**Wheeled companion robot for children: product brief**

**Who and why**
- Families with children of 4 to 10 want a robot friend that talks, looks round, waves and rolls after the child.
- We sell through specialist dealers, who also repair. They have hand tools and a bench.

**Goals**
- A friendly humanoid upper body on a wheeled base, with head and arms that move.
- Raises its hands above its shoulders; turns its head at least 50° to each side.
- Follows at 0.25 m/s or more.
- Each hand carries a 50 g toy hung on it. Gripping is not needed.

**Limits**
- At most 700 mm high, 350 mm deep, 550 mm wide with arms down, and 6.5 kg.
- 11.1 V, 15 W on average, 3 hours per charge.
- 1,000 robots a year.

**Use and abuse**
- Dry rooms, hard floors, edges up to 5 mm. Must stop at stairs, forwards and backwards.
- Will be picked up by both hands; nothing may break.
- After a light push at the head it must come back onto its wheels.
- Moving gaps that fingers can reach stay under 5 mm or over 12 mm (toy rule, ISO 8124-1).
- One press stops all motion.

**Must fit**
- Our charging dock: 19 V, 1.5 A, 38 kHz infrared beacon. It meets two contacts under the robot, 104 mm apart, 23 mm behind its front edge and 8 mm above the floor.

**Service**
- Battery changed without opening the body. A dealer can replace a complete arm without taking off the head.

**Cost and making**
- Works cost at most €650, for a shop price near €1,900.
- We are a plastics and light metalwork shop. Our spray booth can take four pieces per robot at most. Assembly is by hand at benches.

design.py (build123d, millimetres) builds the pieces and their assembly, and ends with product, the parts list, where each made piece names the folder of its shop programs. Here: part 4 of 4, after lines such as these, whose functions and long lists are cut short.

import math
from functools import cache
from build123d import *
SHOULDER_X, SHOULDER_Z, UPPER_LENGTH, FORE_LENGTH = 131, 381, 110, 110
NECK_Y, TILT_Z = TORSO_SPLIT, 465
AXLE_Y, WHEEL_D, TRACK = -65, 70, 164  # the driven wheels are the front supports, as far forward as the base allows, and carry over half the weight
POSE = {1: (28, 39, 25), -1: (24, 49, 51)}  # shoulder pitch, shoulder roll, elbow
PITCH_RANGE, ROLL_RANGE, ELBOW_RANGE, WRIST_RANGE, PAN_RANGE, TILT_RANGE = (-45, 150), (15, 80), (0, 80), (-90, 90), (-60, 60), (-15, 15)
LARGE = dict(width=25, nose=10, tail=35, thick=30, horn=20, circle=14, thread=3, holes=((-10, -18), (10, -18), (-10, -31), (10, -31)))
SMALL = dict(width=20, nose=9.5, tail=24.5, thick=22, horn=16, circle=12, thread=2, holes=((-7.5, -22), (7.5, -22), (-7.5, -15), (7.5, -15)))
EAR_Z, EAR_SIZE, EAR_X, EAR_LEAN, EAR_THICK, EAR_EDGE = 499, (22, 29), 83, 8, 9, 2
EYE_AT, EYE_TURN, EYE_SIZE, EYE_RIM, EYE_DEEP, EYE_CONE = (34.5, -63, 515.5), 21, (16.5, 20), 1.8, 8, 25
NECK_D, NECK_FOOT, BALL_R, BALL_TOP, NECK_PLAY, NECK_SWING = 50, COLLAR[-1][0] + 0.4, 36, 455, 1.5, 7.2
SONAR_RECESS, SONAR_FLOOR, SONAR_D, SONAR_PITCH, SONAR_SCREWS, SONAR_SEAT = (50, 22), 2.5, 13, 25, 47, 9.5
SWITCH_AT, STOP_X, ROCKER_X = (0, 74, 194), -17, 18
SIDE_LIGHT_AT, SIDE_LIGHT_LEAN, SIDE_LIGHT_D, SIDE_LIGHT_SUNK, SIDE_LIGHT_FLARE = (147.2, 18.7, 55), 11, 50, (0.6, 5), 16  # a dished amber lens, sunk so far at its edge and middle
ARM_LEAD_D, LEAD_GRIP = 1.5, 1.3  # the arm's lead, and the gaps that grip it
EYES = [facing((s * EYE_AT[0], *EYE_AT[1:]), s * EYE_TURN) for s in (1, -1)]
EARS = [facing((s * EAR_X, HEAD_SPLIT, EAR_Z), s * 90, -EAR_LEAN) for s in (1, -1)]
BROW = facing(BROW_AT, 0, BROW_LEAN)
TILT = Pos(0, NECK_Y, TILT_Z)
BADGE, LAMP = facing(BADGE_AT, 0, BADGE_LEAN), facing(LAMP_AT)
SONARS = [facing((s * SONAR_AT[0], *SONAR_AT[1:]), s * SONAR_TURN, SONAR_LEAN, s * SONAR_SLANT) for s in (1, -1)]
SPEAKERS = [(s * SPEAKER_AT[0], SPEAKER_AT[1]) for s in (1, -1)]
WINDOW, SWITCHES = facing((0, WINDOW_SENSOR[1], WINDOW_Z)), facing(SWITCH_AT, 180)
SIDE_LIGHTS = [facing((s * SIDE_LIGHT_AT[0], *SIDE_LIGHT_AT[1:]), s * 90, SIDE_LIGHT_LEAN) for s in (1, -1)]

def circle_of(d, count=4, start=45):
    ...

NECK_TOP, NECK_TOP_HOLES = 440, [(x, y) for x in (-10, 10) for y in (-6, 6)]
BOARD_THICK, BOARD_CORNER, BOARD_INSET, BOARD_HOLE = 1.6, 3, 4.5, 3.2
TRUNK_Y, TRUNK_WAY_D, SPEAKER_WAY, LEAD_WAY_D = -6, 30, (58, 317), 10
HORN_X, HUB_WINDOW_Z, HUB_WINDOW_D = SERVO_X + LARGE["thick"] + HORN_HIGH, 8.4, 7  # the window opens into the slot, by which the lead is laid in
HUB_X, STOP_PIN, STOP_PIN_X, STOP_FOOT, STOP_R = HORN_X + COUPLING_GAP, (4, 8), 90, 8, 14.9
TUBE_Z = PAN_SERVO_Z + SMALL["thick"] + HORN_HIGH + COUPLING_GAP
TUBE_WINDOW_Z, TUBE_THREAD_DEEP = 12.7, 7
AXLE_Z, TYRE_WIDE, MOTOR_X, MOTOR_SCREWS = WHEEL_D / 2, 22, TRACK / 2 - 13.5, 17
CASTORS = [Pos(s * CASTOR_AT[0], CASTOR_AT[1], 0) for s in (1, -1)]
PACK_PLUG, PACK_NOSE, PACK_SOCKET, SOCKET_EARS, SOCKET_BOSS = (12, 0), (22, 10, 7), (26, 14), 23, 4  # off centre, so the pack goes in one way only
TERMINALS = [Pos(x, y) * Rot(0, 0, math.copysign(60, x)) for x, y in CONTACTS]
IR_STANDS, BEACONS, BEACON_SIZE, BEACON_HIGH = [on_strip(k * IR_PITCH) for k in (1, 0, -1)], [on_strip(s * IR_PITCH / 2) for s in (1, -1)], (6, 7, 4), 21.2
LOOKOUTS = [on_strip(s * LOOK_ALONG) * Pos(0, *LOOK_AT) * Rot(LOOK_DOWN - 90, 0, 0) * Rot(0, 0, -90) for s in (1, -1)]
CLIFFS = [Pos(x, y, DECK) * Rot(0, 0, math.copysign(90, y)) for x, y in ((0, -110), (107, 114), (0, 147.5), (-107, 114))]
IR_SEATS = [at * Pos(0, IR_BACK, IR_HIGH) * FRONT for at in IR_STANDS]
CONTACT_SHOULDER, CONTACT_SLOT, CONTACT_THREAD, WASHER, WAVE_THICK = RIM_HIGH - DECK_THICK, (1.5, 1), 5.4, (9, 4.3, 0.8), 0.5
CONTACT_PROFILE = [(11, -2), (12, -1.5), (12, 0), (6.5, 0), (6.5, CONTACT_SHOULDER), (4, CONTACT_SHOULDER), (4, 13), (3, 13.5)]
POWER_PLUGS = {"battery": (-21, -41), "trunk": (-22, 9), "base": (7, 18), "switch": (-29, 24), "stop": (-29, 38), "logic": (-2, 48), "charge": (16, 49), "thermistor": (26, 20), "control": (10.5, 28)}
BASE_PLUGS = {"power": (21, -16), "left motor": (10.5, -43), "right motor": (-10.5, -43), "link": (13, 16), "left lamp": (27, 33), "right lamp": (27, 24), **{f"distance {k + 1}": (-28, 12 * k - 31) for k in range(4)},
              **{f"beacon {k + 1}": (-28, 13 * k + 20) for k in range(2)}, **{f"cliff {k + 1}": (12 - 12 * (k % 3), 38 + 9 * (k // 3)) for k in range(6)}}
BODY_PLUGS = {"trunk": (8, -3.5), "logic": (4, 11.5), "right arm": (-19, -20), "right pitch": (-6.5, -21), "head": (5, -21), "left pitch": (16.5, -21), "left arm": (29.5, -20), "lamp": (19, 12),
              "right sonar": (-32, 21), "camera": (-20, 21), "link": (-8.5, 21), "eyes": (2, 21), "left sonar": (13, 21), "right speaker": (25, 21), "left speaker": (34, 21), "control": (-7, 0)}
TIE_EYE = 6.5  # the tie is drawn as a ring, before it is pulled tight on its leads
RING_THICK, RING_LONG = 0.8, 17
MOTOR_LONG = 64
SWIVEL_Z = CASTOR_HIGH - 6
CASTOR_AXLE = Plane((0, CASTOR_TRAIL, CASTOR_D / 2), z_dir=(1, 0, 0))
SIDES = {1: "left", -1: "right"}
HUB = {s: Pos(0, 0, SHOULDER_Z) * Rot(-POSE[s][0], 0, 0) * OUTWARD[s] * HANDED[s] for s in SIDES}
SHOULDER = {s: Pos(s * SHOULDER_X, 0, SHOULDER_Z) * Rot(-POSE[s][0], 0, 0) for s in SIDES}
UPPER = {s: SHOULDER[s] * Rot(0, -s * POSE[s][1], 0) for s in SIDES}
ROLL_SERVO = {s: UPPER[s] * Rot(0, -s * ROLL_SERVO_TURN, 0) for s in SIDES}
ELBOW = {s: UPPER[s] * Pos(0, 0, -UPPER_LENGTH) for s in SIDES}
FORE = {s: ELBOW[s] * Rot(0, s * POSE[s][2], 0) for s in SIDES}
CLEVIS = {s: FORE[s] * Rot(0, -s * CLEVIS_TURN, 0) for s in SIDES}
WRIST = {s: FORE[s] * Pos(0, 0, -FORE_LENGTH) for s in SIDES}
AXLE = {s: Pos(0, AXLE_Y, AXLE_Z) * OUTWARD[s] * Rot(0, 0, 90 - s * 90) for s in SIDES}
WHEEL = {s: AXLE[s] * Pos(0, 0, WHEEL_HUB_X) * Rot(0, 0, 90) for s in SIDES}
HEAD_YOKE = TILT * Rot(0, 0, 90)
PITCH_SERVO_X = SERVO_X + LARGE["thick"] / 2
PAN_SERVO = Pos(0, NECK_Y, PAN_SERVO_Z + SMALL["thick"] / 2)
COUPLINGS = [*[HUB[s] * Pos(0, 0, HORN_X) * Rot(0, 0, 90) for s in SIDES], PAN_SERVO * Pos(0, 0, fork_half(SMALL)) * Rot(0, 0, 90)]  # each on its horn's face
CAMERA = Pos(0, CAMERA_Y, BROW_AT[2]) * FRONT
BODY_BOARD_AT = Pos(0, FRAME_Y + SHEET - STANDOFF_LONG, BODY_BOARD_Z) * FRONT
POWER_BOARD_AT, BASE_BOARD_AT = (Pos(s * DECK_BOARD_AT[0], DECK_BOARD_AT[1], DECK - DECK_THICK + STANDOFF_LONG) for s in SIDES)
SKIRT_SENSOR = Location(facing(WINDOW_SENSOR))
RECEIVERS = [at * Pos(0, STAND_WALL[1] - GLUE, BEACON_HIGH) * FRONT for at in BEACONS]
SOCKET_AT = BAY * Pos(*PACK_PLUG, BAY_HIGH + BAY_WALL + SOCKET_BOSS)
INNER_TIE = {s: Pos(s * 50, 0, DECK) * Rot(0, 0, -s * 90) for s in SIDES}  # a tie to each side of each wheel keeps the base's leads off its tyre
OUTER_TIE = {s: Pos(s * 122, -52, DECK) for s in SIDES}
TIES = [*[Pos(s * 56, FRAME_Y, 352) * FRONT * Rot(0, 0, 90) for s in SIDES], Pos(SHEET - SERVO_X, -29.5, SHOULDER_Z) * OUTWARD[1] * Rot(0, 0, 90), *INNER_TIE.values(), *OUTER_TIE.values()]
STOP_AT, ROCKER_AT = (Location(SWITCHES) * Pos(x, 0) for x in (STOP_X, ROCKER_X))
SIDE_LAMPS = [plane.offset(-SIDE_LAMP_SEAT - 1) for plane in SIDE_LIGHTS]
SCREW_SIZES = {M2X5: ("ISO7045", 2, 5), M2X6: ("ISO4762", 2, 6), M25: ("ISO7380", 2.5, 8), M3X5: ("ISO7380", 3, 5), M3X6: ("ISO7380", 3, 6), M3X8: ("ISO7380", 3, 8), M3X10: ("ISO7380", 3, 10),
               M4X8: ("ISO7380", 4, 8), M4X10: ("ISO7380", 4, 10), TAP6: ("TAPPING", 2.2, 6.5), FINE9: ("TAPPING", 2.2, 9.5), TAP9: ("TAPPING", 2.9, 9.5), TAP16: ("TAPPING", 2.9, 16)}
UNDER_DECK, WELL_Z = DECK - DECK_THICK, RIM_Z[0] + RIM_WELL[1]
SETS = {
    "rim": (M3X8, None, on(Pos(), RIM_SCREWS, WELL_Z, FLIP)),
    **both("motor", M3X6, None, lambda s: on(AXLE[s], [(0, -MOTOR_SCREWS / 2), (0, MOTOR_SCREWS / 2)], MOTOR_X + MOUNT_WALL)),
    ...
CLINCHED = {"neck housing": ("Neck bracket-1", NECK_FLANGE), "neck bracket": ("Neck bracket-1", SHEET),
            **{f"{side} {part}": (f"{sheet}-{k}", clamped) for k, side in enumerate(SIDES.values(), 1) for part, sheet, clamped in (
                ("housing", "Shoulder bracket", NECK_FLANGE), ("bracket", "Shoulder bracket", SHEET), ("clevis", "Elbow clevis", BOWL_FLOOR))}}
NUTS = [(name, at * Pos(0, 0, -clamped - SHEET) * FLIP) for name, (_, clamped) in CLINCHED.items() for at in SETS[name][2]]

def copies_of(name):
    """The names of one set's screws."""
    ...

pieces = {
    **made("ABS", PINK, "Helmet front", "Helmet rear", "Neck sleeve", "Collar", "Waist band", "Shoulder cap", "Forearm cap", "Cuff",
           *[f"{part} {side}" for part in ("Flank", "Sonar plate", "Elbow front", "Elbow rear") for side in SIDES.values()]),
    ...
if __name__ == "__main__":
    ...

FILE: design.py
    pieces["Charge contact"]["threads"] = [{"male": True, "d": 4, "pitch": 0.7, "from": [0, 0, CONTACT_PROFILE[-1][1] - CONTACT_THREAD], "to": [0, 0, CONTACT_PROFILE[-1][1]]}]

    def named(k, *names):
        return [f"{n}-{k}" for n in names]

    def run(name, first, last):
        return [f"{name}-{k}" for k in range(first, last + 1)]

    def drive_pins(k):
        return run("Drive pin", 2 * k - 1, 2 * k)

    def toward(frame, *direction):
        return [round(v, 5) for v in (Location(frame) * Pos(*direction)).position - Location(frame).position]

    def hinge(name, parent, child, frame, axis, limits=None, drawn=0, **more):
        return {"name": name, "type": "hinge", "on": parent, "moves": child, "at": list(frame.position), "axis": toward(frame, *axis), **({"range": [v - drawn for v in limits]} if limits else {}), **more}

    def put(names, way=(0, 0, 1), travel=60, frame=Pos(), **more):
        return {"put": [names] if isinstance(names, str) else names, "from": toward(frame, *way), "travel": travel, **more}

    def first(*names):
        return {"put": list(names)}

    def tighten(*names):
        """Steps for these sets of screws, one for each direction that the driver comes from."""
        ways = {}
        for name in names:
            for copy, at in zip(copies_of(name), SETS[name][2]):
                ways.setdefault(tuple(toward(at, 0, 0, 1)), []).append(copy)
        return [put(some, way, SCREW_SIZES[some[0].rpartition("-")[0]][2] + 15) for way, some in ways.items()]

    def clinch(*names):
        """Steps for the nuts of these sets of screws."""
        nuts = [[(f"Clinch nut-{k}", at) for k, (which, at) in enumerate(NUTS, 1) if which == name] for name in names]
        return [put([copy for copy, _ in some], (0, 0, 1), 4, some[0][1]) for some in nuts]

    def group(name, *steps):
        return {"group": name, "steps": list(steps)}

    ABOVE, BELOW, BEFORE, BEHIND = (0, 0, 1), (0, 0, -1), (0, -1, 0), (0, 1, 0)
    bodies = {"base": ["Chassis-1"],
              "neck": [*named(1, "Neck tube", "Circlip 20", "Neck guide", "Neck sleeve", "Head yoke"), *run("Neck bearing inner", 1, 2), *named(3, "Small horn", "Drive plate", "Slider"), *drive_pins(3),
                       "Small horn-4", "Idler bush-5"],
              "head": ["Small servo-4", "Idler pin-5", *run("Spacer 40", 1, 4), *named(1, "Head frame", "Helmet front", "Helmet rear", "Face panel", "Eye bridge", "Brow window", "Camera"),
                       *[n for k in (1, 2) for n in named(k, "Eye rim", "Eye light", "Eye lens", "Ear", "Microphone")]]}
    joints = [hinge("head pan", "base", "neck", TILT, ABOVE, PAN_RANGE), hinge("head tilt", "neck", "head", TILT, (1, 0, 0), TILT_RANGE)]
    # A servo's peak is that of its own slip clutch, which spares its gears when a child forces the joint; its encoder lies behind the clutch, so no position is lost.
    # The controller limits each servo to its rated torque, and backs off when one falls behind.
    drives = [{"joint": name, "by": named(k, "Small servo", "Small horn"), "rated": 0.35, "peak": 0.7, "speed": speed} for name, k, speed in (("head pan", 3, 90), ("head tilt", 4, 60))]
    joins = [*[[f"Neck bearing {which}-{b}", seat, "press"] for b in (1, 2) for which, seat in (("outer", "Neck housing-1"), ("inner", "Neck tube-1"))],
             *[[pin, f"Drive plate-{k}", "press"] for k in (1, 2, 3) for pin in drive_pins(k)],
             ["Circlip 20-1", "Neck tube-1", "snap"], ["Idler bush-5", "Head yoke-1", "press"], ["Main switch-1", "Service hatch-1", "snap"]]
    joins += [[a, b, "press"] for a, b in (*[(n, "Chassis-1") for n in run("Standoff", 1, 8)], *[(n, "Torso frame-1") for n in (*run("Standoff", 9, 12), "Cable bush-1", "Trunk bush-1")],
                                           *[(f"Clinch nut-{k}", CLINCHED[name][0]) for k, (name, _) in enumerate(NUTS, 1)])]
    # Plastics are bonded with two-part methacrylate, which fills their 0.2 gaps; pad, bumpers and tie mounts are self-adhesive.
    bonded = {"Base cover-1": [*named(1, "Skirt window", "Sensor strip"), *run("Side light", 1, 2)], "Neck housing-1": ["Collar-1"],
              "Waist band-1": ["Waist panel-1"], "Battery bay-1": ["Battery pad-1"], "Sensor bracket-1": run("Beacon receiver", 1, 2), "Chest-1": named(1, "Badge", "Lamp lens", "Lamp"),
              "Torso frame-1": run("Tie mount", 1, 2), "Shoulder bracket-2": ["Tie mount-3"], "Chassis-1": run("Tie mount", 4, 7), "Neck tube-1": ["Neck guide-1"], "Rim-1": run("Bumper", 1, 2),
              "Helmet front-1": [*named(1, "Face panel", "Eye bridge", "Brow window"), *run("Eye rim", 1, 2), *run("Ear", 1, 2)]}
    for k, (s, side) in enumerate(SIDES.items(), 1):
        bodies |= {f"{side} wheel": named(k, "Gearmotor shaft", "Wheel bearing inner", "Wheel hub", "Set screw", "Wheel", "Tyre"),
                   f"{side} fork": named(k, "Castor fork", "Castor cover"), f"{side} castor": [f"Castor wheel-{k}"],
                   f"{side} shoulder": [*named(k, "Shoulder hub", "Large horn", "Drive plate", "Slider", "Stop pin", "Hub guide", "Lead grip", "Circlip 15", "Shoulder yoke", "Shoulder cap", "Idler bush"),
                                        *drive_pins(k), f"Large horn-{k + 2}", *named(k, "Shoulder bearing inner", "Outboard bearing inner")],
                   f"{side} upper arm": [f"Large servo-{k + 2}", *named(k, "Small servo", "Idler pin"), f"Idler pin-{k + 2}",
                                         *[f"{n} {half} {side}-1" for n in ("Upper arm", "Elbow") for half in ("front", "rear")]],
                   f"{side} forearm": [*named(k, "Elbow clevis", "Small horn", "Forearm cap", "Cuff"), f"Idler bush-{k + 2}", f"Forearm front {side}-1", f"Forearm rear {side}-1"],
                   f"{side} hand": [f"Hand front {side}-1", f"Hand rear {side}-1", *named(k, "Wrist peg", "Wrist O-ring", "Wrist washer")]}
        joints += [hinge(f"{side} wheel", "base", f"{side} wheel", Pos(s * TRACK / 2, AXLE_Y, AXLE_Z), (1, 0, 0)),
                   hinge(f"{side} swivel", "base", f"{side} fork", CASTORS[k - 1] * Pos(0, 0, SWIVEL_Z), ABOVE),
                   hinge(f"{side} castor", f"{side} fork", f"{side} castor", CASTORS[k - 1] * Pos(CASTOR_AXLE.origin), (1, 0, 0)),
                   hinge(f"{side} pitch", "base", f"{side} shoulder", SHOULDER[s], (-1, 0, 0), PITCH_RANGE, POSE[s][0]),
                   hinge(f"{side} roll", f"{side} shoulder", f"{side} upper arm", SHOULDER[s], (0, -s, 0), ROLL_RANGE, POSE[s][1]),
                   hinge(f"{side} elbow", f"{side} upper arm", f"{side} forearm", ELBOW[s], (0, s, 0), ELBOW_RANGE, POSE[s][2]),
                   hinge(f"{side} wrist", f"{side} forearm", f"{side} hand", WRIST[s], ABOVE, WRIST_RANGE, holds_by=named(k, "Wrist O-ring", "Cuff"))]
        drives += [{"joint": f"{side} wheel", "by": named(k, "Gearmotor", "Gearmotor shaft"), "rated": 0.45, "peak": 1.4, "speed": 480},  # the peak is that of the bridge's current limit
                   {"joint": f"{side} pitch", "by": named(k, "Large servo", "Large horn"), "rated": 1.0, "peak": 2.0, "speed": 90},
                   {"joint": f"{side} roll", "by": named(k + 2, "Large servo", "Large horn"), "rated": 1.0, "peak": 2.0, "speed": 90},
                   {"joint": f"{side} elbow", "by": named(k, "Small servo", "Small horn"), "rated": 0.35, "peak": 0.7, "speed": 90}]
        joins += [*[[f"{b} bearing {which}-{k}", f"{seat}-{k}", "press"] for b in ("Shoulder", "Outboard") for which, seat in (("outer", "Shoulder housing"), ("inner", "Shoulder hub"))],
                  [*named(k, "Wheel bearing outer", "Motor bracket"), "press"], [*named(k, "Wheel bearing inner", "Wheel hub"), "press"],
                  [*named(k, "Circlip 15", "Shoulder hub"), "snap"], [*named(k, "Stop pin", "Shoulder hub"), "press"], [*named(k, "Lead grip", "Shoulder hub"), "press"],
                  [*named(k, "Idler bush", "Shoulder yoke"), "press"], [f"Idler bush-{k + 2}", f"Elbow clevis-{k}", "press"]]
        bonded |= {f"Eye rim-{k}": [f"Eye lens-{k}"], f"Ear-{k}": [f"Microphone-{k}"], f"Hand front {side}-1": [f"Wrist peg-{k}", f"Hand rear {side}-1"], f"Shoulder hub-{k}": [f"Hub guide-{k}"],
                   f"Shoulder yoke-{k}": [f"Shoulder cap-{k}"], f"Castor fork-{k}": [f"Castor cover-{k}"], f"Flank {side}-1": [f"Sonar plate {side}-1"], f"Side light-{k}": [f"Lamp-{k + 1}"]}
    joins += [[a, b, "glue"] for b, some in bonded.items() for a in some]
    for name, (_, body, _) in SETS.items():
        bodies[body or "base"] += copies_of(name) + [f"Clinch nut-{k}" for k, (which, _) in enumerate(NUTS, 1) if which == name]

    def bearing(joint, k):
        return named(k, f"{joint} bearing outer", f"{joint} bearing inner")

    def drive_steps(k, s, side):
        return [group(f"{side} wheel hub", first(f"Wheel hub-{k}"), put(bearing("Wheel", k), BELOW, 20, AXLE[s])),
                group(f"{side} drive", first(f"Motor bracket-{k}"), put(named(k, "Gearmotor", "Gearmotor shaft"), BELOW, 45, AXLE[s]), *tighten(f"{side} motor"),
                      put(f"@{side} wheel hub", ABOVE, 20, AXLE[s]), put(f"Set screw-{k}", BEHIND, 22, WHEEL[s]),
                      put(named(k, "Wheel", "Tyre"), ABOVE, 30, AXLE[s]), *tighten(f"{side} wheel")),
                put(f"@{side} drive", ABOVE, 40), *tighten(f"{side} motor feet")]

    def coupling_steps(k, name, servo):
        """The servo with its drive plate and slider, built aside."""
        at = COUPLINGS[k - 1]
        return [group(f"{name} plate", first(f"Drive plate-{k}"), put(drive_pins(k), ABOVE, 10, at)),
                group(f"{name} servo", first(*named(k, f"{servo} servo", f"{servo} horn")), put(f"@{name} plate", ABOVE, 10, at), *tighten(f"{name} horn"), put(f"Slider-{k}", ABOVE, 12, at))]

    def castor_steps(k, s, side):
        return [put(named(k, "Castor stem", "Castor fork", "Castor wheel"), BELOW, 50), put(f"Lock nut M6-{k}", ABOVE, 15), put(f"Castor cover-{k}", BELOW, 30)]

    def shoulder_steps(k, s, side):
        out, inward = (s, 0, 0), (-s, 0, 0)
        return [*coupling_steps(k, f"{side} pitch", "Large"),
                group(f"{side} pinned hub", first(f"Shoulder hub-{k}"), put(bearing("Outboard", k), inward, 40), put(f"Stop pin-{k}", (1, 0, 0), 12, HUB[s])),
                group(f"{side} hub", first(f"Shoulder housing-{k}"), put(f"@{side} pinned hub", out, 40), put(bearing("Shoulder", k), inward, 25),
                      put(f"Circlip 15-{k}", inward, 25), put(f"Hub guide-{k}", (1, 0, 0), 8, HUB[s])),
                group(f"{side} pitch drive", first(f"Shoulder bracket-{k}"), *clinch(f"{side} housing", f"{side} bracket"), put(f"@{side} pitch servo", BEFORE, 70), *tighten(f"{side} pitch servo"),
                      put(f"@{side} hub", out, 25), *tighten(f"{side} housing"), *[put("Tie mount-3", inward, 10)] * (s < 0)),
                put(f"@{side} pitch drive", BEFORE), *tighten(f"{side} bracket")]

    def flank_steps(k, s, side):
        return [group(f"{side} sonar", first(f"Sonar plate {side}-1"), put(f"Sonar-{k}", BELOW, 10, SONARS[k - 1]), *tighten(f"{side} sonar")),
                group(f"{side} flank", first(f"Flank {side}-1"), put(f"@{side} sonar", BELOW, 10, SONARS[k - 1])), put(f"@{side} flank", (s, 0, 0), 70), *tighten(f"{side} flank")]

    def eye_steps(k, s, side):
        return [group(f"{side} eye", first(f"Eye rim-{k}"), put(f"Eye light-{k}", BELOW, 10, EYES[k - 1]), *tighten(f"{side} eye"), put(f"Eye lens-{k}", ABOVE, 10, EYES[k - 1])),
                group(f"{side} ear", first(f"Ear-{k}"), put(f"Microphone-{k}", BELOW, 10, EARS[k - 1]))]

    def arm_steps(k, s, side):
        arm, clevis, fore = UPPER[s], CLEVIS[s], FORE[s]
        return [group(f"{side} yoke", first(f"Shoulder yoke-{k}"), put(f"Idler bush-{k}", BEFORE, 6, arm), put(f"Shoulder cap-{k}", (-s, 0, 0), 40)),
                put(f"@{side} yoke", (s, 0, 0), 20), *tighten(f"{side} yoke"), put(f"Lead grip-{k}", (s, 0, 0), 45),
                put(named(k + 2, "Large servo", "Large horn"), (s, 0, 0), 50, SHOULDER[s] * Rot(0, -s * 8, 0)), *tighten(f"{side} roll horn"), put(f"Idler pin-{k}", BEHIND, 14, arm),
                put(f"Upper arm rear {side}-1", BEHIND, 40, arm), *tighten(f"{side} roll servo"),
                group(f"{side} elbow", first(f"Elbow clevis-{k}"), *clinch(f"{side} clevis"), put(f"Idler bush-{k + 2}", BEFORE, 6, arm), put(named(k, "Small servo", "Small horn"), ABOVE, 40, arm),
                      *tighten(f"{side} elbow horn"), put(f"Idler pin-{k + 2}", BEHIND, 14, arm), put(f"Elbow rear {side}-1", BEHIND, 30, arm), *tighten(f"{side} elbow servo"), put(f"Elbow front {side}-1", BEFORE, 30, arm)),
                put(f"@{side} elbow", BEFORE, 40, arm), put(f"Upper arm front {side}-1", BEFORE, 40, arm), *tighten(f"{side} upper arm"), *tighten(f"{side} arm top"),
                put(f"Forearm cap-{k}", BELOW, 60, clevis), *tighten(f"{side} clevis"),
                group(f"{side} hand", first(f"Hand front {side}-1"), put(f"Wrist peg-{k}", BEHIND, 20, fore), put(f"Hand rear {side}-1", BEHIND, 20, fore), put(f"Wrist O-ring-{k}", ABOVE, 20, fore),
                      put(f"Cuff-{k}", ABOVE, 25, fore), put(f"Wrist washer-{k}", ABOVE, 30, fore), *tighten(f"{side} wrist")),
                put(f"Forearm rear {side}-1", BEHIND, 45, fore), put(f"@{side} hand", BEFORE, 45, fore), put(f"Forearm front {side}-1", BEFORE, 45, fore), *tighten(f"{side} forearm")]

    def each(steps):
        return [step for k, (s, side) in enumerate(SIDES.items(), 1) for step in steps(k, s, side)]

    # The back goes on before the chest, while its speakers' sockets are in reach; the chest's lamp is plugged in on a long lead.
    # For service, chest and back come off by six screws with head and arms in place; each arm then slides out with its flank and pitch drive, by four.
    # The cover is lowered dry, its sensor is plugged in on the way, and it is screwed from below; its lamps are plugged in through the hatch, which also gives the fuses. The chassis drops out by the eight screws of cover and posts, on slack leads.
    # The battery plugs itself in, through its own door.
    order = [
        first("Chassis-1"), put(run("Standoff", 1, 8), BELOW, 12), put("Rim-1", BELOW, 20), *tighten("rim"), put(run("Bumper", 1, 2), BELOW, 10),
        put(run("Charge contact", 1, 2), BELOW, 20), *[put(run(name, 1, 2), ABOVE, 10) for name in ("Ring terminal", "Washer M4", "Wave washer M4", "Nut M4")],
        *each(drive_steps), put(run("Cliff sensor", 3, 6), ABOVE, 20), *tighten("cliff sensors"),
        group("sensors", first("Sensor bracket-1"), *[put(f"IR sensor-{k}", BELOW, 15, at) for k, at in enumerate(IR_SEATS, 1)], *tighten("strip sensors"),
              put(run("Beacon receiver", 1, 2), ABOVE, 10), *[put(f"Cliff sensor-{k}", ABOVE, 15, at) for k, at in enumerate(LOOKOUTS, 1)], *tighten("lookouts")),
        put("@sensors", ABOVE, 30), *tighten("sensor bracket"),
        group("castors", first("Rear carrier-1"), *each(castor_steps)), put("@castors"), *tighten("rear carrier"),
        group("bay", first("Battery bay-1"), put("Battery pad-1", BELOW, 65), put("Battery socket-1", ABOVE, 20), *tighten("socket")), put("@bay"), *tighten("bay"),
        put(["Power board-1", "Base board-1"], ABOVE, 20), *tighten("deck boards"), put(run("Tie mount", 4, 7), ABOVE, 10),
        put(run("Spine post", 1, 4)), *tighten("post feet"),
        group("waist", first("Waist band-1"), put("Waist panel-1", BEFORE, 15)),
        group("window", first("Skirt window-1"), put("IR sensor-4", BEHIND, 15), *tighten("skirt sensor")),
        *[group(f"{side} light", first(f"Side light-{k}"), put(f"Lamp-{k + 1}", BELOW, 12, SIDE_LIGHTS[k - 1])) for k, side in enumerate(SIDES.values(), 1)],
        group("cover", first("Base cover-1"), put("@window", BEHIND, 25), *[put(f"@{side} light", BELOW, 15, SIDE_LIGHTS[s < 0]) for s, side in SIDES.items()],
              put("Sensor strip-1", BELOW, 30), put(run("Spacer 60", 1, 4), BELOW, 20)),
        put("@cover", ABOVE, 260), *tighten("cover"), put("@waist", ABOVE, 50),
        group("torso frame", first("Torso frame-1"), put(run("Standoff", 9, 12), BEHIND, 12), put(["Cable bush-1", *run("Tie mount", 1, 2)], BEFORE, 10), put("Trunk bush-1", ABOVE, 10)),
        put("@torso frame", ABOVE, 20), *tighten("post heads"), *tighten("waist"),
        put("Body board-1", BEFORE, 20), *tighten("body board"), *each(shoulder_steps),
        group("neck tube", first("Neck housing-1"), put(bearing("Neck", 2), BELOW, 20), put(bearing("Neck", 1), BELOW, 12), put("Neck tube-1", ABOVE, 45), put("Circlip 20-1", BELOW, 25)),
        *coupling_steps(3, "pan", "Small"),
        group("pan drive", first("Neck bracket-1"), *clinch("neck housing", "neck bracket"), put("@pan servo", BEFORE, 55), *tighten("pan servo"),
              put("@neck tube", ABOVE, 30), put("Neck guide-1", BEFORE, 8), *tighten("neck housing")),
        put("@pan drive", ABOVE, 60), *tighten("neck bracket"), *each(flank_steps),
        put("Collar-1", ABOVE, 45), put("Neck sleeve-1", ABOVE, 30),
        group("head yoke", first("Head yoke-1"), put("Idler bush-5", BEFORE, 6, HEAD_YOKE)), put("@head yoke", ABOVE, 25), *tighten("head yoke"),
        group("tilt drive", first("Head frame-1"), put(named(4, "Small servo", "Small horn"), BELOW, 25), *tighten("tilt servo")), put("@tilt drive", ABOVE, 30), *tighten("tilt horn"), put("Idler pin-5", BEHIND, 14, HEAD_YOKE),
        *each(eye_steps),
        group("face", first("Helmet front-1"), put("Brow window-1", ABOVE, 10, BROW), put("Camera-1", BEHIND, 20), *tighten("camera"), put(run("Spacer 40", 1, 4), BEHIND, 20), put("Face panel-1", BEFORE, 60), put("Eye bridge-1", BEFORE, 10),
              *[put(f"@{side} {part}", ABOVE, 25, planes[s < 0]) for s, side in SIDES.items() for part, planes in (("eye", EYES), ("ear", EARS))]),
        put("@face", BEFORE, 100), put("Helmet rear-1", BEHIND, 60), *tighten("head"), *each(arm_steps),
        group("back", first("Back-1"), put(run("Speaker", 1, 2), BEFORE, 20), *tighten("speakers")), put("@back", BEHIND),
        group("chest", first("Chest-1"), put([*run("Spacer 60", 5, 6), *run("Spacer 80", 1, 4)], BEHIND, 20), put("Badge-1", ABOVE, 10, BADGE), put("Lamp lens-1", ABOVE, 10, LAMP), put("Lamp-1", BELOW, 12, LAMP)),
        put("@chest", BEFORE, 125), *tighten("torso"),
        group("hatch", first("Service hatch-1"), put("Stop button-1", ABOVE, 35, SWITCHES), put("Panel nut-1", BELOW, 25, SWITCHES), put("Main switch-1", ABOVE, 25, SWITCHES)),
        put("@hatch", BEHIND, 70), *tighten("hatch"),
        put("Battery-1", BELOW, 70), put("Battery door-1", BELOW, 10), *tighten("door")]

    def spot(frame, *at):
        return (Location(frame) * Pos(*at)).position

    def plug(frame, place, rise):
        """From a socket on a board, straight up to the first corner."""
        return [spot(frame, *place, BOARD_THICK), spot(frame, *place, rise)]

    def lead(d, cores, *way, finish="black rubber"):
        """A cable round its corners; a body's name says what carries the points that follow. Flat cables give their thickness."""
        body, corners = "base", []
        for item in way:
            if isinstance(item, str):
                body = item
            else:
                corners.append((body, Vector(item)))
        ways = [(b - a).normalized() for (_, a), (_, b) in zip(corners, corners[1:])]
        through = [(*corners[0], ways[0])]
        for (body, at), before, after in zip(corners[1:], ways, ways[1:]):
            reach = max(3.5 * d * math.tan(math.radians(before.get_angle(after)) / 2), 1)
            through += [(body, at - before * reach, before), (body, at + after * reach, after)]
        through.append((*corners[-1], ways[-1]))
        return {"d": d, "cores": cores, "finish": finish, "through": [[body, [round(v, 2) for v in at], [round(v, 3) for v in along]] for body, at, along in through]}

    def power(name, z):
        return plug(POWER_BOARD_AT, POWER_PLUGS[name], z - POWER_BOARD_AT.position.Z)

    def base(name, z):
        return plug(BASE_BOARD_AT, BASE_PLUGS[name], z - BASE_BOARD_AT.position.Z)

    def body(name, y):
        return plug(BODY_BOARD_AT, BODY_PLUGS[name], BODY_BOARD_AT.position.Y - y)

    def sensor_lead(socket, z, start, corner, *by):
        """Straight out of a rear sensor, up to its own height, and over the castors' bridge to the base board."""
        return lead(1.2, 3, start, corner, (corner.X, corner.Y, z - 4), (0.85 * corner.X, 0.85 * corner.Y, z), *[(*at, z) for at in by], *base(socket, z)[::-1])

    # The leads in each inner tie, in their order round its eye, and the heights at which they cross motors and boards.
    BUNDLES = {1: ["charge 1", "charge 2", "cliff 1"], -1: ["left motor", "cliff 1", "cliff 3", "beacon 1", "beacon 2", "right motor", *[f"distance {k}" for k in (1, 2, 3, 4)]]}
    OVER_MOTORS, OVER_BOARD = 58, {1: 56, -1: 46}

    def inner_tie(s, name):
        """Outward through the tie, and up beside the board."""
        x, rise = dict(zip(BUNDLES[s], circle_of(4.4, len(BUNDLES[s]))))[name]
        before, behind = (spot(INNER_TIE[s], x, y, TIE_EYE + rise) for y in (rise - 14, 9 - rise))
        return [before, behind, (behind.X, behind.Y, OVER_BOARD[s])]

    def inboard(s, name, start):
        """Up, back over the motors, and down between spine post and motor bracket to the inner tie."""
        return [(start.X, start.Y, OVER_MOTORS), (s * 28, -45, OVER_MOTORS), *inner_tie(s, name)]

    def to_base(socket):
        return base(socket, OVER_BOARD[-1])[::-1]

    def front_lead(d, cores, socket, *start):
        return lead(d, cores, *start, *inboard(-1, socket, start[-1]), *to_base(socket))

    def charge_lead(k, pin):
        start, corner = (spot(TERMINALS[k - 1], 0, RING_LONG + out, UNDER_DECK + 2.2) for out in (0, 6))
        return lead(1.5, 1, start, corner, *inboard(1, f"charge {k}", corner), *[at + (pin, 0, 0) for at in power("charge", OVER_BOARD[1])[::-1]])

    def lookout_lead(k, s, side):
        """Away from the wheel, and back through the outer tie; the left one then crosses behind the wheels, through both inner ties."""
        socket, (start, corner) = f"cliff {k}", (spot(LOOKOUTS[k - 1], 0, 0, out) for out in (7, 11))
        before, behind = (spot(OUTER_TIE[s], 0, y, TIE_EYE) for y in (-9, 9))
        over = [*inner_tie(1, socket)[::-1], *inner_tie(-1, socket)] if s > 0 else []
        return [lead(1.2, 3, start, corner, corner + (0, 0, 8), corner + (s * 16, 8, 8), before, behind, (behind.X, behind.Y, OVER_BOARD[s]), (s * 118, 0, OVER_BOARD[s]), *over, *to_base(socket))]

    def slack(x):
        """An S inside the skirt, which lets the chassis down by 100 mm."""
        return [(x, 62, 104), (x, -14, 122), (x, -14, 154), (x, 44, 172), (x, 44, 206), (x, TRUNK_Y, 230)]

    def through_tie(x):
        """Up through the tie beside the neck, and forward into a free loop."""
        return [spot(TIES[2], 0, y, TIE_EYE + x) for y in (-8, 15)] + [(-20 + x, -53, 396)]

    def through_neck(x, y, rise, front):
        """In at the neck tube's window, up its bore, and out under the tilt servo's nose."""
        z = TUBE_Z + TUBE_WINDOW_Z + rise
        return [(x / 2 + 3, -53, z), "neck", (x, NECK_Y + y, z), (x, NECK_Y + y, NECK_TOP + 1), "head", (1.5 * x, front, BALL_TOP + 1)]

    def arm_leads(k, s, side):
        """The arm's lead is gripped in the hub's mouth and on the roll servo's side; between them it lies in a slack S under the cap, 80 long where the taut way is 50 at most."""
        shoulder, servo, tail, beside = SHOULDER[s], ROLL_SERVO[s], 2 - LARGE["tail"], LARGE["width"] / 2 + 2
        window, tie = s * (HUB_X + HUB_WINDOW_Z - SHOULDER_X), spot(TIES[k - 1], 0, 0, TIE_EYE)
        return [lead(1.5, 3, *body(f"{side} pitch", 4), (s * 20, 0, 300), (s * 20, -48, 345), (s * (PITCH_SERVO_X - 3), -48, SHOULDER_Z), (s * (PITCH_SERVO_X - 3), tail, SHOULDER_Z)),
                lead(ARM_LEAD_D, 3, *body(f"{side} arm", 2), (s * 42, 8, 336), (s * 44, tie.Y, tie.Z), (s * 68, tie.Y, tie.Z), (s * 68, -6, 330), (s * 70, -28, 336), f"{side} shoulder", spot(shoulder, window, 0, -28), spot(shoulder, window, 0, 0),
                     spot(shoulder, -s * 19.5, 0, 0), spot(shoulder, -s * 14, -4, 6), spot(shoulder, -s * 12, -16, 14), spot(shoulder, -s * 2, -14, 18),
                     f"{side} upper arm", spot(servo, s * 14, 14, 7), spot(servo, s * beside, 15, -2), spot(servo, s * beside, 0, -11), spot(servo, s * beside, 0, -25),
                     spot(servo, s * (beside - 1), 3, -40.5), spot(servo, s * 2, 3, -40.5), spot(servo, s * 2, 3, tail)),
                lead(ARM_LEAD_D, 3, f"{side} upper arm", spot(servo, s * 2, -3, tail), spot(servo, s * 2, -3, -43), spot(UPPER[s], s * 1, -8, -47), spot(UPPER[s], -s * 2, -8, -66), spot(UPPER[s], -s * 2, -3, -80),
                     spot(ELBOW[s], -s * 2, -3, SMALL["tail"] - 2))]

    def side_leads(k, s, side):
        sonar, (x, z), ear_at, (way_x, way_z) = SONARS[k - 1], SPEAKERS[k - 1], EARS[k - 1], SPEAKER_WAY
        return [lead(1.5, 2, *body(f"{side} speaker", 6 + s), (way_x, 6 + s, way_z + s), (way_x, 39, way_z + s), (40, 39, way_z + 4 * s), (41, 41 + s, 372), (x, 45, 372 - s), (x, 45, z + 10)),
                lead(1.2, 4, *body(f"{side} sonar", -10), spot(sonar, 0, 0, -SONAR_SEAT - 20), spot(sonar, 0, 0, -SONAR_SEAT - 6)),
                lead(1.2, 2, spot(SIDE_LAMPS[k - 1], 0, 0, -4), spot(SIDE_LAMPS[k - 1], 0, 0, -9), (s * 122, SIDE_LIGHT_AT[1], 90), (s * 62, 34, 110), *[(-60, 34, 120)] * (s > 0), *base(f"{side} lamp", 102 + 2 * s)[::-1]),
                lead(1.5, 2, "head", spot(CAMERA, s * 6, -1, -4), spot(CAMERA, s * 6, -1, -30), spot(ear_at, 0, 0, -EAR_THICK - 20), spot(ear_at, 0, 0, -EAR_THICK))]

    def into_eye(k, x):
        return [spot(EYES[k], x, 0, -EYE_DEEP - 20), spot(EYES[k], x, 0, -EYE_DEEP - 6)]

    # Rails. Battery: 11.1 V 5 Ah pack, 25 A, by its blade socket and an XT60 to the power board. On that board no two sockets are alike.
    # Charge: dock, 19 V 1.5 A, by the two contacts and a Schottky diode to a charger that gives 12.55 V 1.5 A, ends the charge, and reads the pack's thermistor on a lead of its own.
    # Motor rail: 11.1 V, 18.6 A with all ten drives stalled; 25 A fuse and 30 A relay. Main switch and stop button carry only its coil and the logic, so either cuts all ten drives.
    # The body board's processor switches the coil's low side by the control lead: asleep and on the dock it drops the relay, which sheds servos, base board and sensors, and leaves the pack 1.3 A of the charge.
    # By the same lead it reads the pack and holds the 5 V converter on; at 9.9 V it lets go, and the robot is off, at 0.2 mA, until the main switch is turned on again or the dock wakes it.
    # The fallen relay lays a 2.2 ohm resistor across the rail, which brakes the wheels and takes what they generate when the robot is pushed; a 14 V suppressor takes the spikes.
    # Logic: own 2.6 A resettable fuse, 5 V 3 A converter on the power board, 3.3 V 0.8 A regulator on the body board; 5 V 0.5 A converter on the base board.
    # Wheel motors, 2.2 A at stall: 5 A fuse, a 3.6 A bridge each, limited to 2.1 A, on the base board, whose controller counts their encoders and stops a blocked wheel; one six-core lead each.
    # Six cliff sensors, four distance sensors and two beacon receivers: inputs of the base board, three-core leads. Its 5 V also lights the two side lamps, which so show that the drives are live.
    # Servos, each with its own driver and encoder, 14.4 A at stall: 15 A fuse, and a 1.5 mm2 trunk on XT30 plugs. On the body board each lead has its own socket and resettable fuse:
    # each pitch (2.7 A) 3 A, each roll and on to its elbow (3.6 A) 4 A, pan and on to tilt (1.8 A) 2 A. The body board senses the motor rail, and so the stop button, the dock and the charge.
    # Camera and its two microphones: the body board's USB host. Eyes: one chain from it. Sonars, speakers (3 W amplifier) and chest lamp: their own plugs on it. Base to body: trunk, logic lead, control lead and serial link.
    # All leads are fitted finished: their outer plugs, 8 x 4.5 at most, pass hubs and neck, and the slit guides and grips go in after them. Plugs on leads are not drawn
    motor_sockets = {s: spot(AXLE[s], -15, 0, MOTOR_X + 5 - MOTOR_LONG) for s in SIDES}
    cliff_ends = [(spot(at, -3, 0, 5), spot(at, -20, 0, 5)) for at in CLIFFS]
    pan_tail, pan_z, pack = NECK_Y + 2 - SMALL["tail"], PAN_SERVO.position.Z, spot(SOCKET_AT, PACK_SOCKET[0] / 2, 0, 4)
    cables = [
        lead(5, 2, pack - (0, 2, 0), pack + (22, -2, 0), *power("battery", pack.Z)[::-1], finish="red plastic"),
        lead(1.2, 2, pack + (0, 4, 0), pack + (30, 4, 0), *power("thermistor", pack.Z)[::-1]),
        lead(2, 2, *power("switch", 94), (-70, 90, 94), (-70, 60, 120), (-ROCKER_X, 45, 135), spot(ROCKER_AT, 0, 0, -35), spot(ROCKER_AT, 0, 0, -17), finish="red plastic"),
        lead(2, 2, *power("stop", 98), (-55, 104, 104), (-55, 70, 130), (-STOP_X, 45, 135), spot(STOP_AT, 0, 0, -44), spot(STOP_AT, 0, 0, -26), finish="red plastic"),
        charge_lead(1, 2.5), charge_lead(2, -2.5),
        lead(3, 2, *power("base", 68), (50, 84, 68), (-50, 84, 68), *base("power", 68)[::-1]),
        lead(5, 2, *power("trunk", 102), *slack(8), *body("trunk", TRUNK_Y)[::-1]),
        lead(3, 4, *power("logic", 84), *slack(0), *body("logic", TRUNK_Y)[::-1]),
        lead(1.2, 4, *power("control", 96), (30, 80, 100), *slack(-4), *body("control", TRUNK_Y)[::-1]),
        lead(1.5, 3, *base("link", 98), *slack(-8), *body("link", TRUNK_Y)[::-1]),
        *[front_lead(1.5, 6, f"{side} motor", motor_sockets[s]) for s, side in SIDES.items()],
        *each(lookout_lead), front_lead(1.2, 3, "cliff 3", *cliff_ends[0]),
        *[sensor_lead(f"cliff {k}", 74 + k, *end, *[(-52, 96)] * (k < 6)) for k, end in enumerate(cliff_ends[1:], 4)],
        *[front_lead(1.2, 3, f"distance {k}", spot(at, 0, 8.5, -1.5), spot(at, 0, 8.5, -9)) for k, at in enumerate(IR_SEATS, 1)],
        lead(1.2, 3, spot(SKIRT_SENSOR, 0, 8.5, -1.5), spot(SKIRT_SENSOR, 0, 8.5, -20), (40, -45, 132), (40, -48, 102), (-28, -44, 100), *inner_tie(-1, "distance 4"), *to_base("distance 4")),  # long enough for the chassis's drop
        *[front_lead(1.2, 3, f"beacon {k}", spot(at, 0, 0, -BEACON_SIZE[2]), spot(at, 0, 0, -18)) for k, at in enumerate(RECEIVERS, 1)],
        *each(arm_leads), *each(side_leads),
        lead(1.2, 2, *body("lamp", -24), (19, -28, 288), (-14, -40, 288), (-14, -58, 312), (14, -62, 300), spot(LAMP, 10, 0, -26), spot(LAMP, 0, 0, -26), spot(LAMP, 0, 0, -16)),  # 125 to spare
        lead(1.5, 3, *body("head", 6), (14, 2, 298), (14, -34, 330), (2, -34, pan_z - 3), (2, pan_tail, pan_z - 3)),
        lead(1.5, 3, (2, pan_tail, pan_z + 3), (2, -53, pan_z + 3), *through_neck(2.4, -1, 1.5, -12), (3, -12, 500), (3, NECK_Y, 500), (3, NECK_Y, TILT_Z + SMALL["tail"] - 2)),
        lead(3, 4, *body("camera", -29), *through_tie(-1), *through_neck(0, 2, -1, -16), spot(CAMERA, 0, -1, -17), spot(CAMERA, 0, -1, -4)),
        lead(1.5, 3, *body("eyes", -26), (-14.6, -29, 345), *through_tie(1.9), *through_neck(-2.4, -1, 1.5, -12), (-8, -20, 490), *into_eye(1, -4.5)),
        lead(1.5, 3, "head", *into_eye(1, 4.5)[::-1], *into_eye(0, -4.5))]

    product = {
        "name": "Wheeled child companion robot",
        "yearly": 1000,
        "pieces": pieces, "bodies": bodies, "joins": joins, "joints": joints, "drives": drives, "order": order, "cables": cables,
        "stops": [{"joint": f"{side} wrist", "at": end, "between": [f"Hand {half} {side}-1", f"Cuff-{k}"]}
                  for k, (s, side) in enumerate(SIDES.items(), 1) for end, half in zip(WRIST_RANGE, ("front", "rear")[::s])],
        "rolls": {"along": [0, -1, 0], "wheels": [["left wheel", "Tyre-1"], ["right wheel", "Tyre-2"], ["left castor", "Castor wheel-1"], ["right castor", "Castor wheel-2"]]},
        "tools": [{"on": f"Hand front {side}-1", "at": list((WRIST[s] * Pos(0, 0, -35)).position), "payload_kg": 0.05} for s, side in SIDES.items()],
        "show": [{"move": {"roll": 200, "head pan": -35}, "seconds": 1.4},
                 {"move": {"head pan": 30, "head tilt": -12, "left pitch": 90, "left roll": 20, "right elbow": -40, "right roll": -25}, "seconds": 1.4},
                 {"light": True, "move": {"left elbow": 50, "right pitch": 55}, "seconds": 0.8},
                 {"move": {"left elbow": -15, "left roll": 35, "head tilt": 10, "right elbow": 20}, "seconds": 0.8},
                 {"move": {"roll": 0, "head pan": 0, "head tilt": 0, **{f"{side} {axis}": 0 for side in SIDES.values() for axis in ("pitch", "roll", "elbow")}}, "seconds": 1.6}],
        "spec": {"grams": 5500, "size": [None, None, 600], "volts": 11.1, "watts": 15, "run_hours": 3},
    }
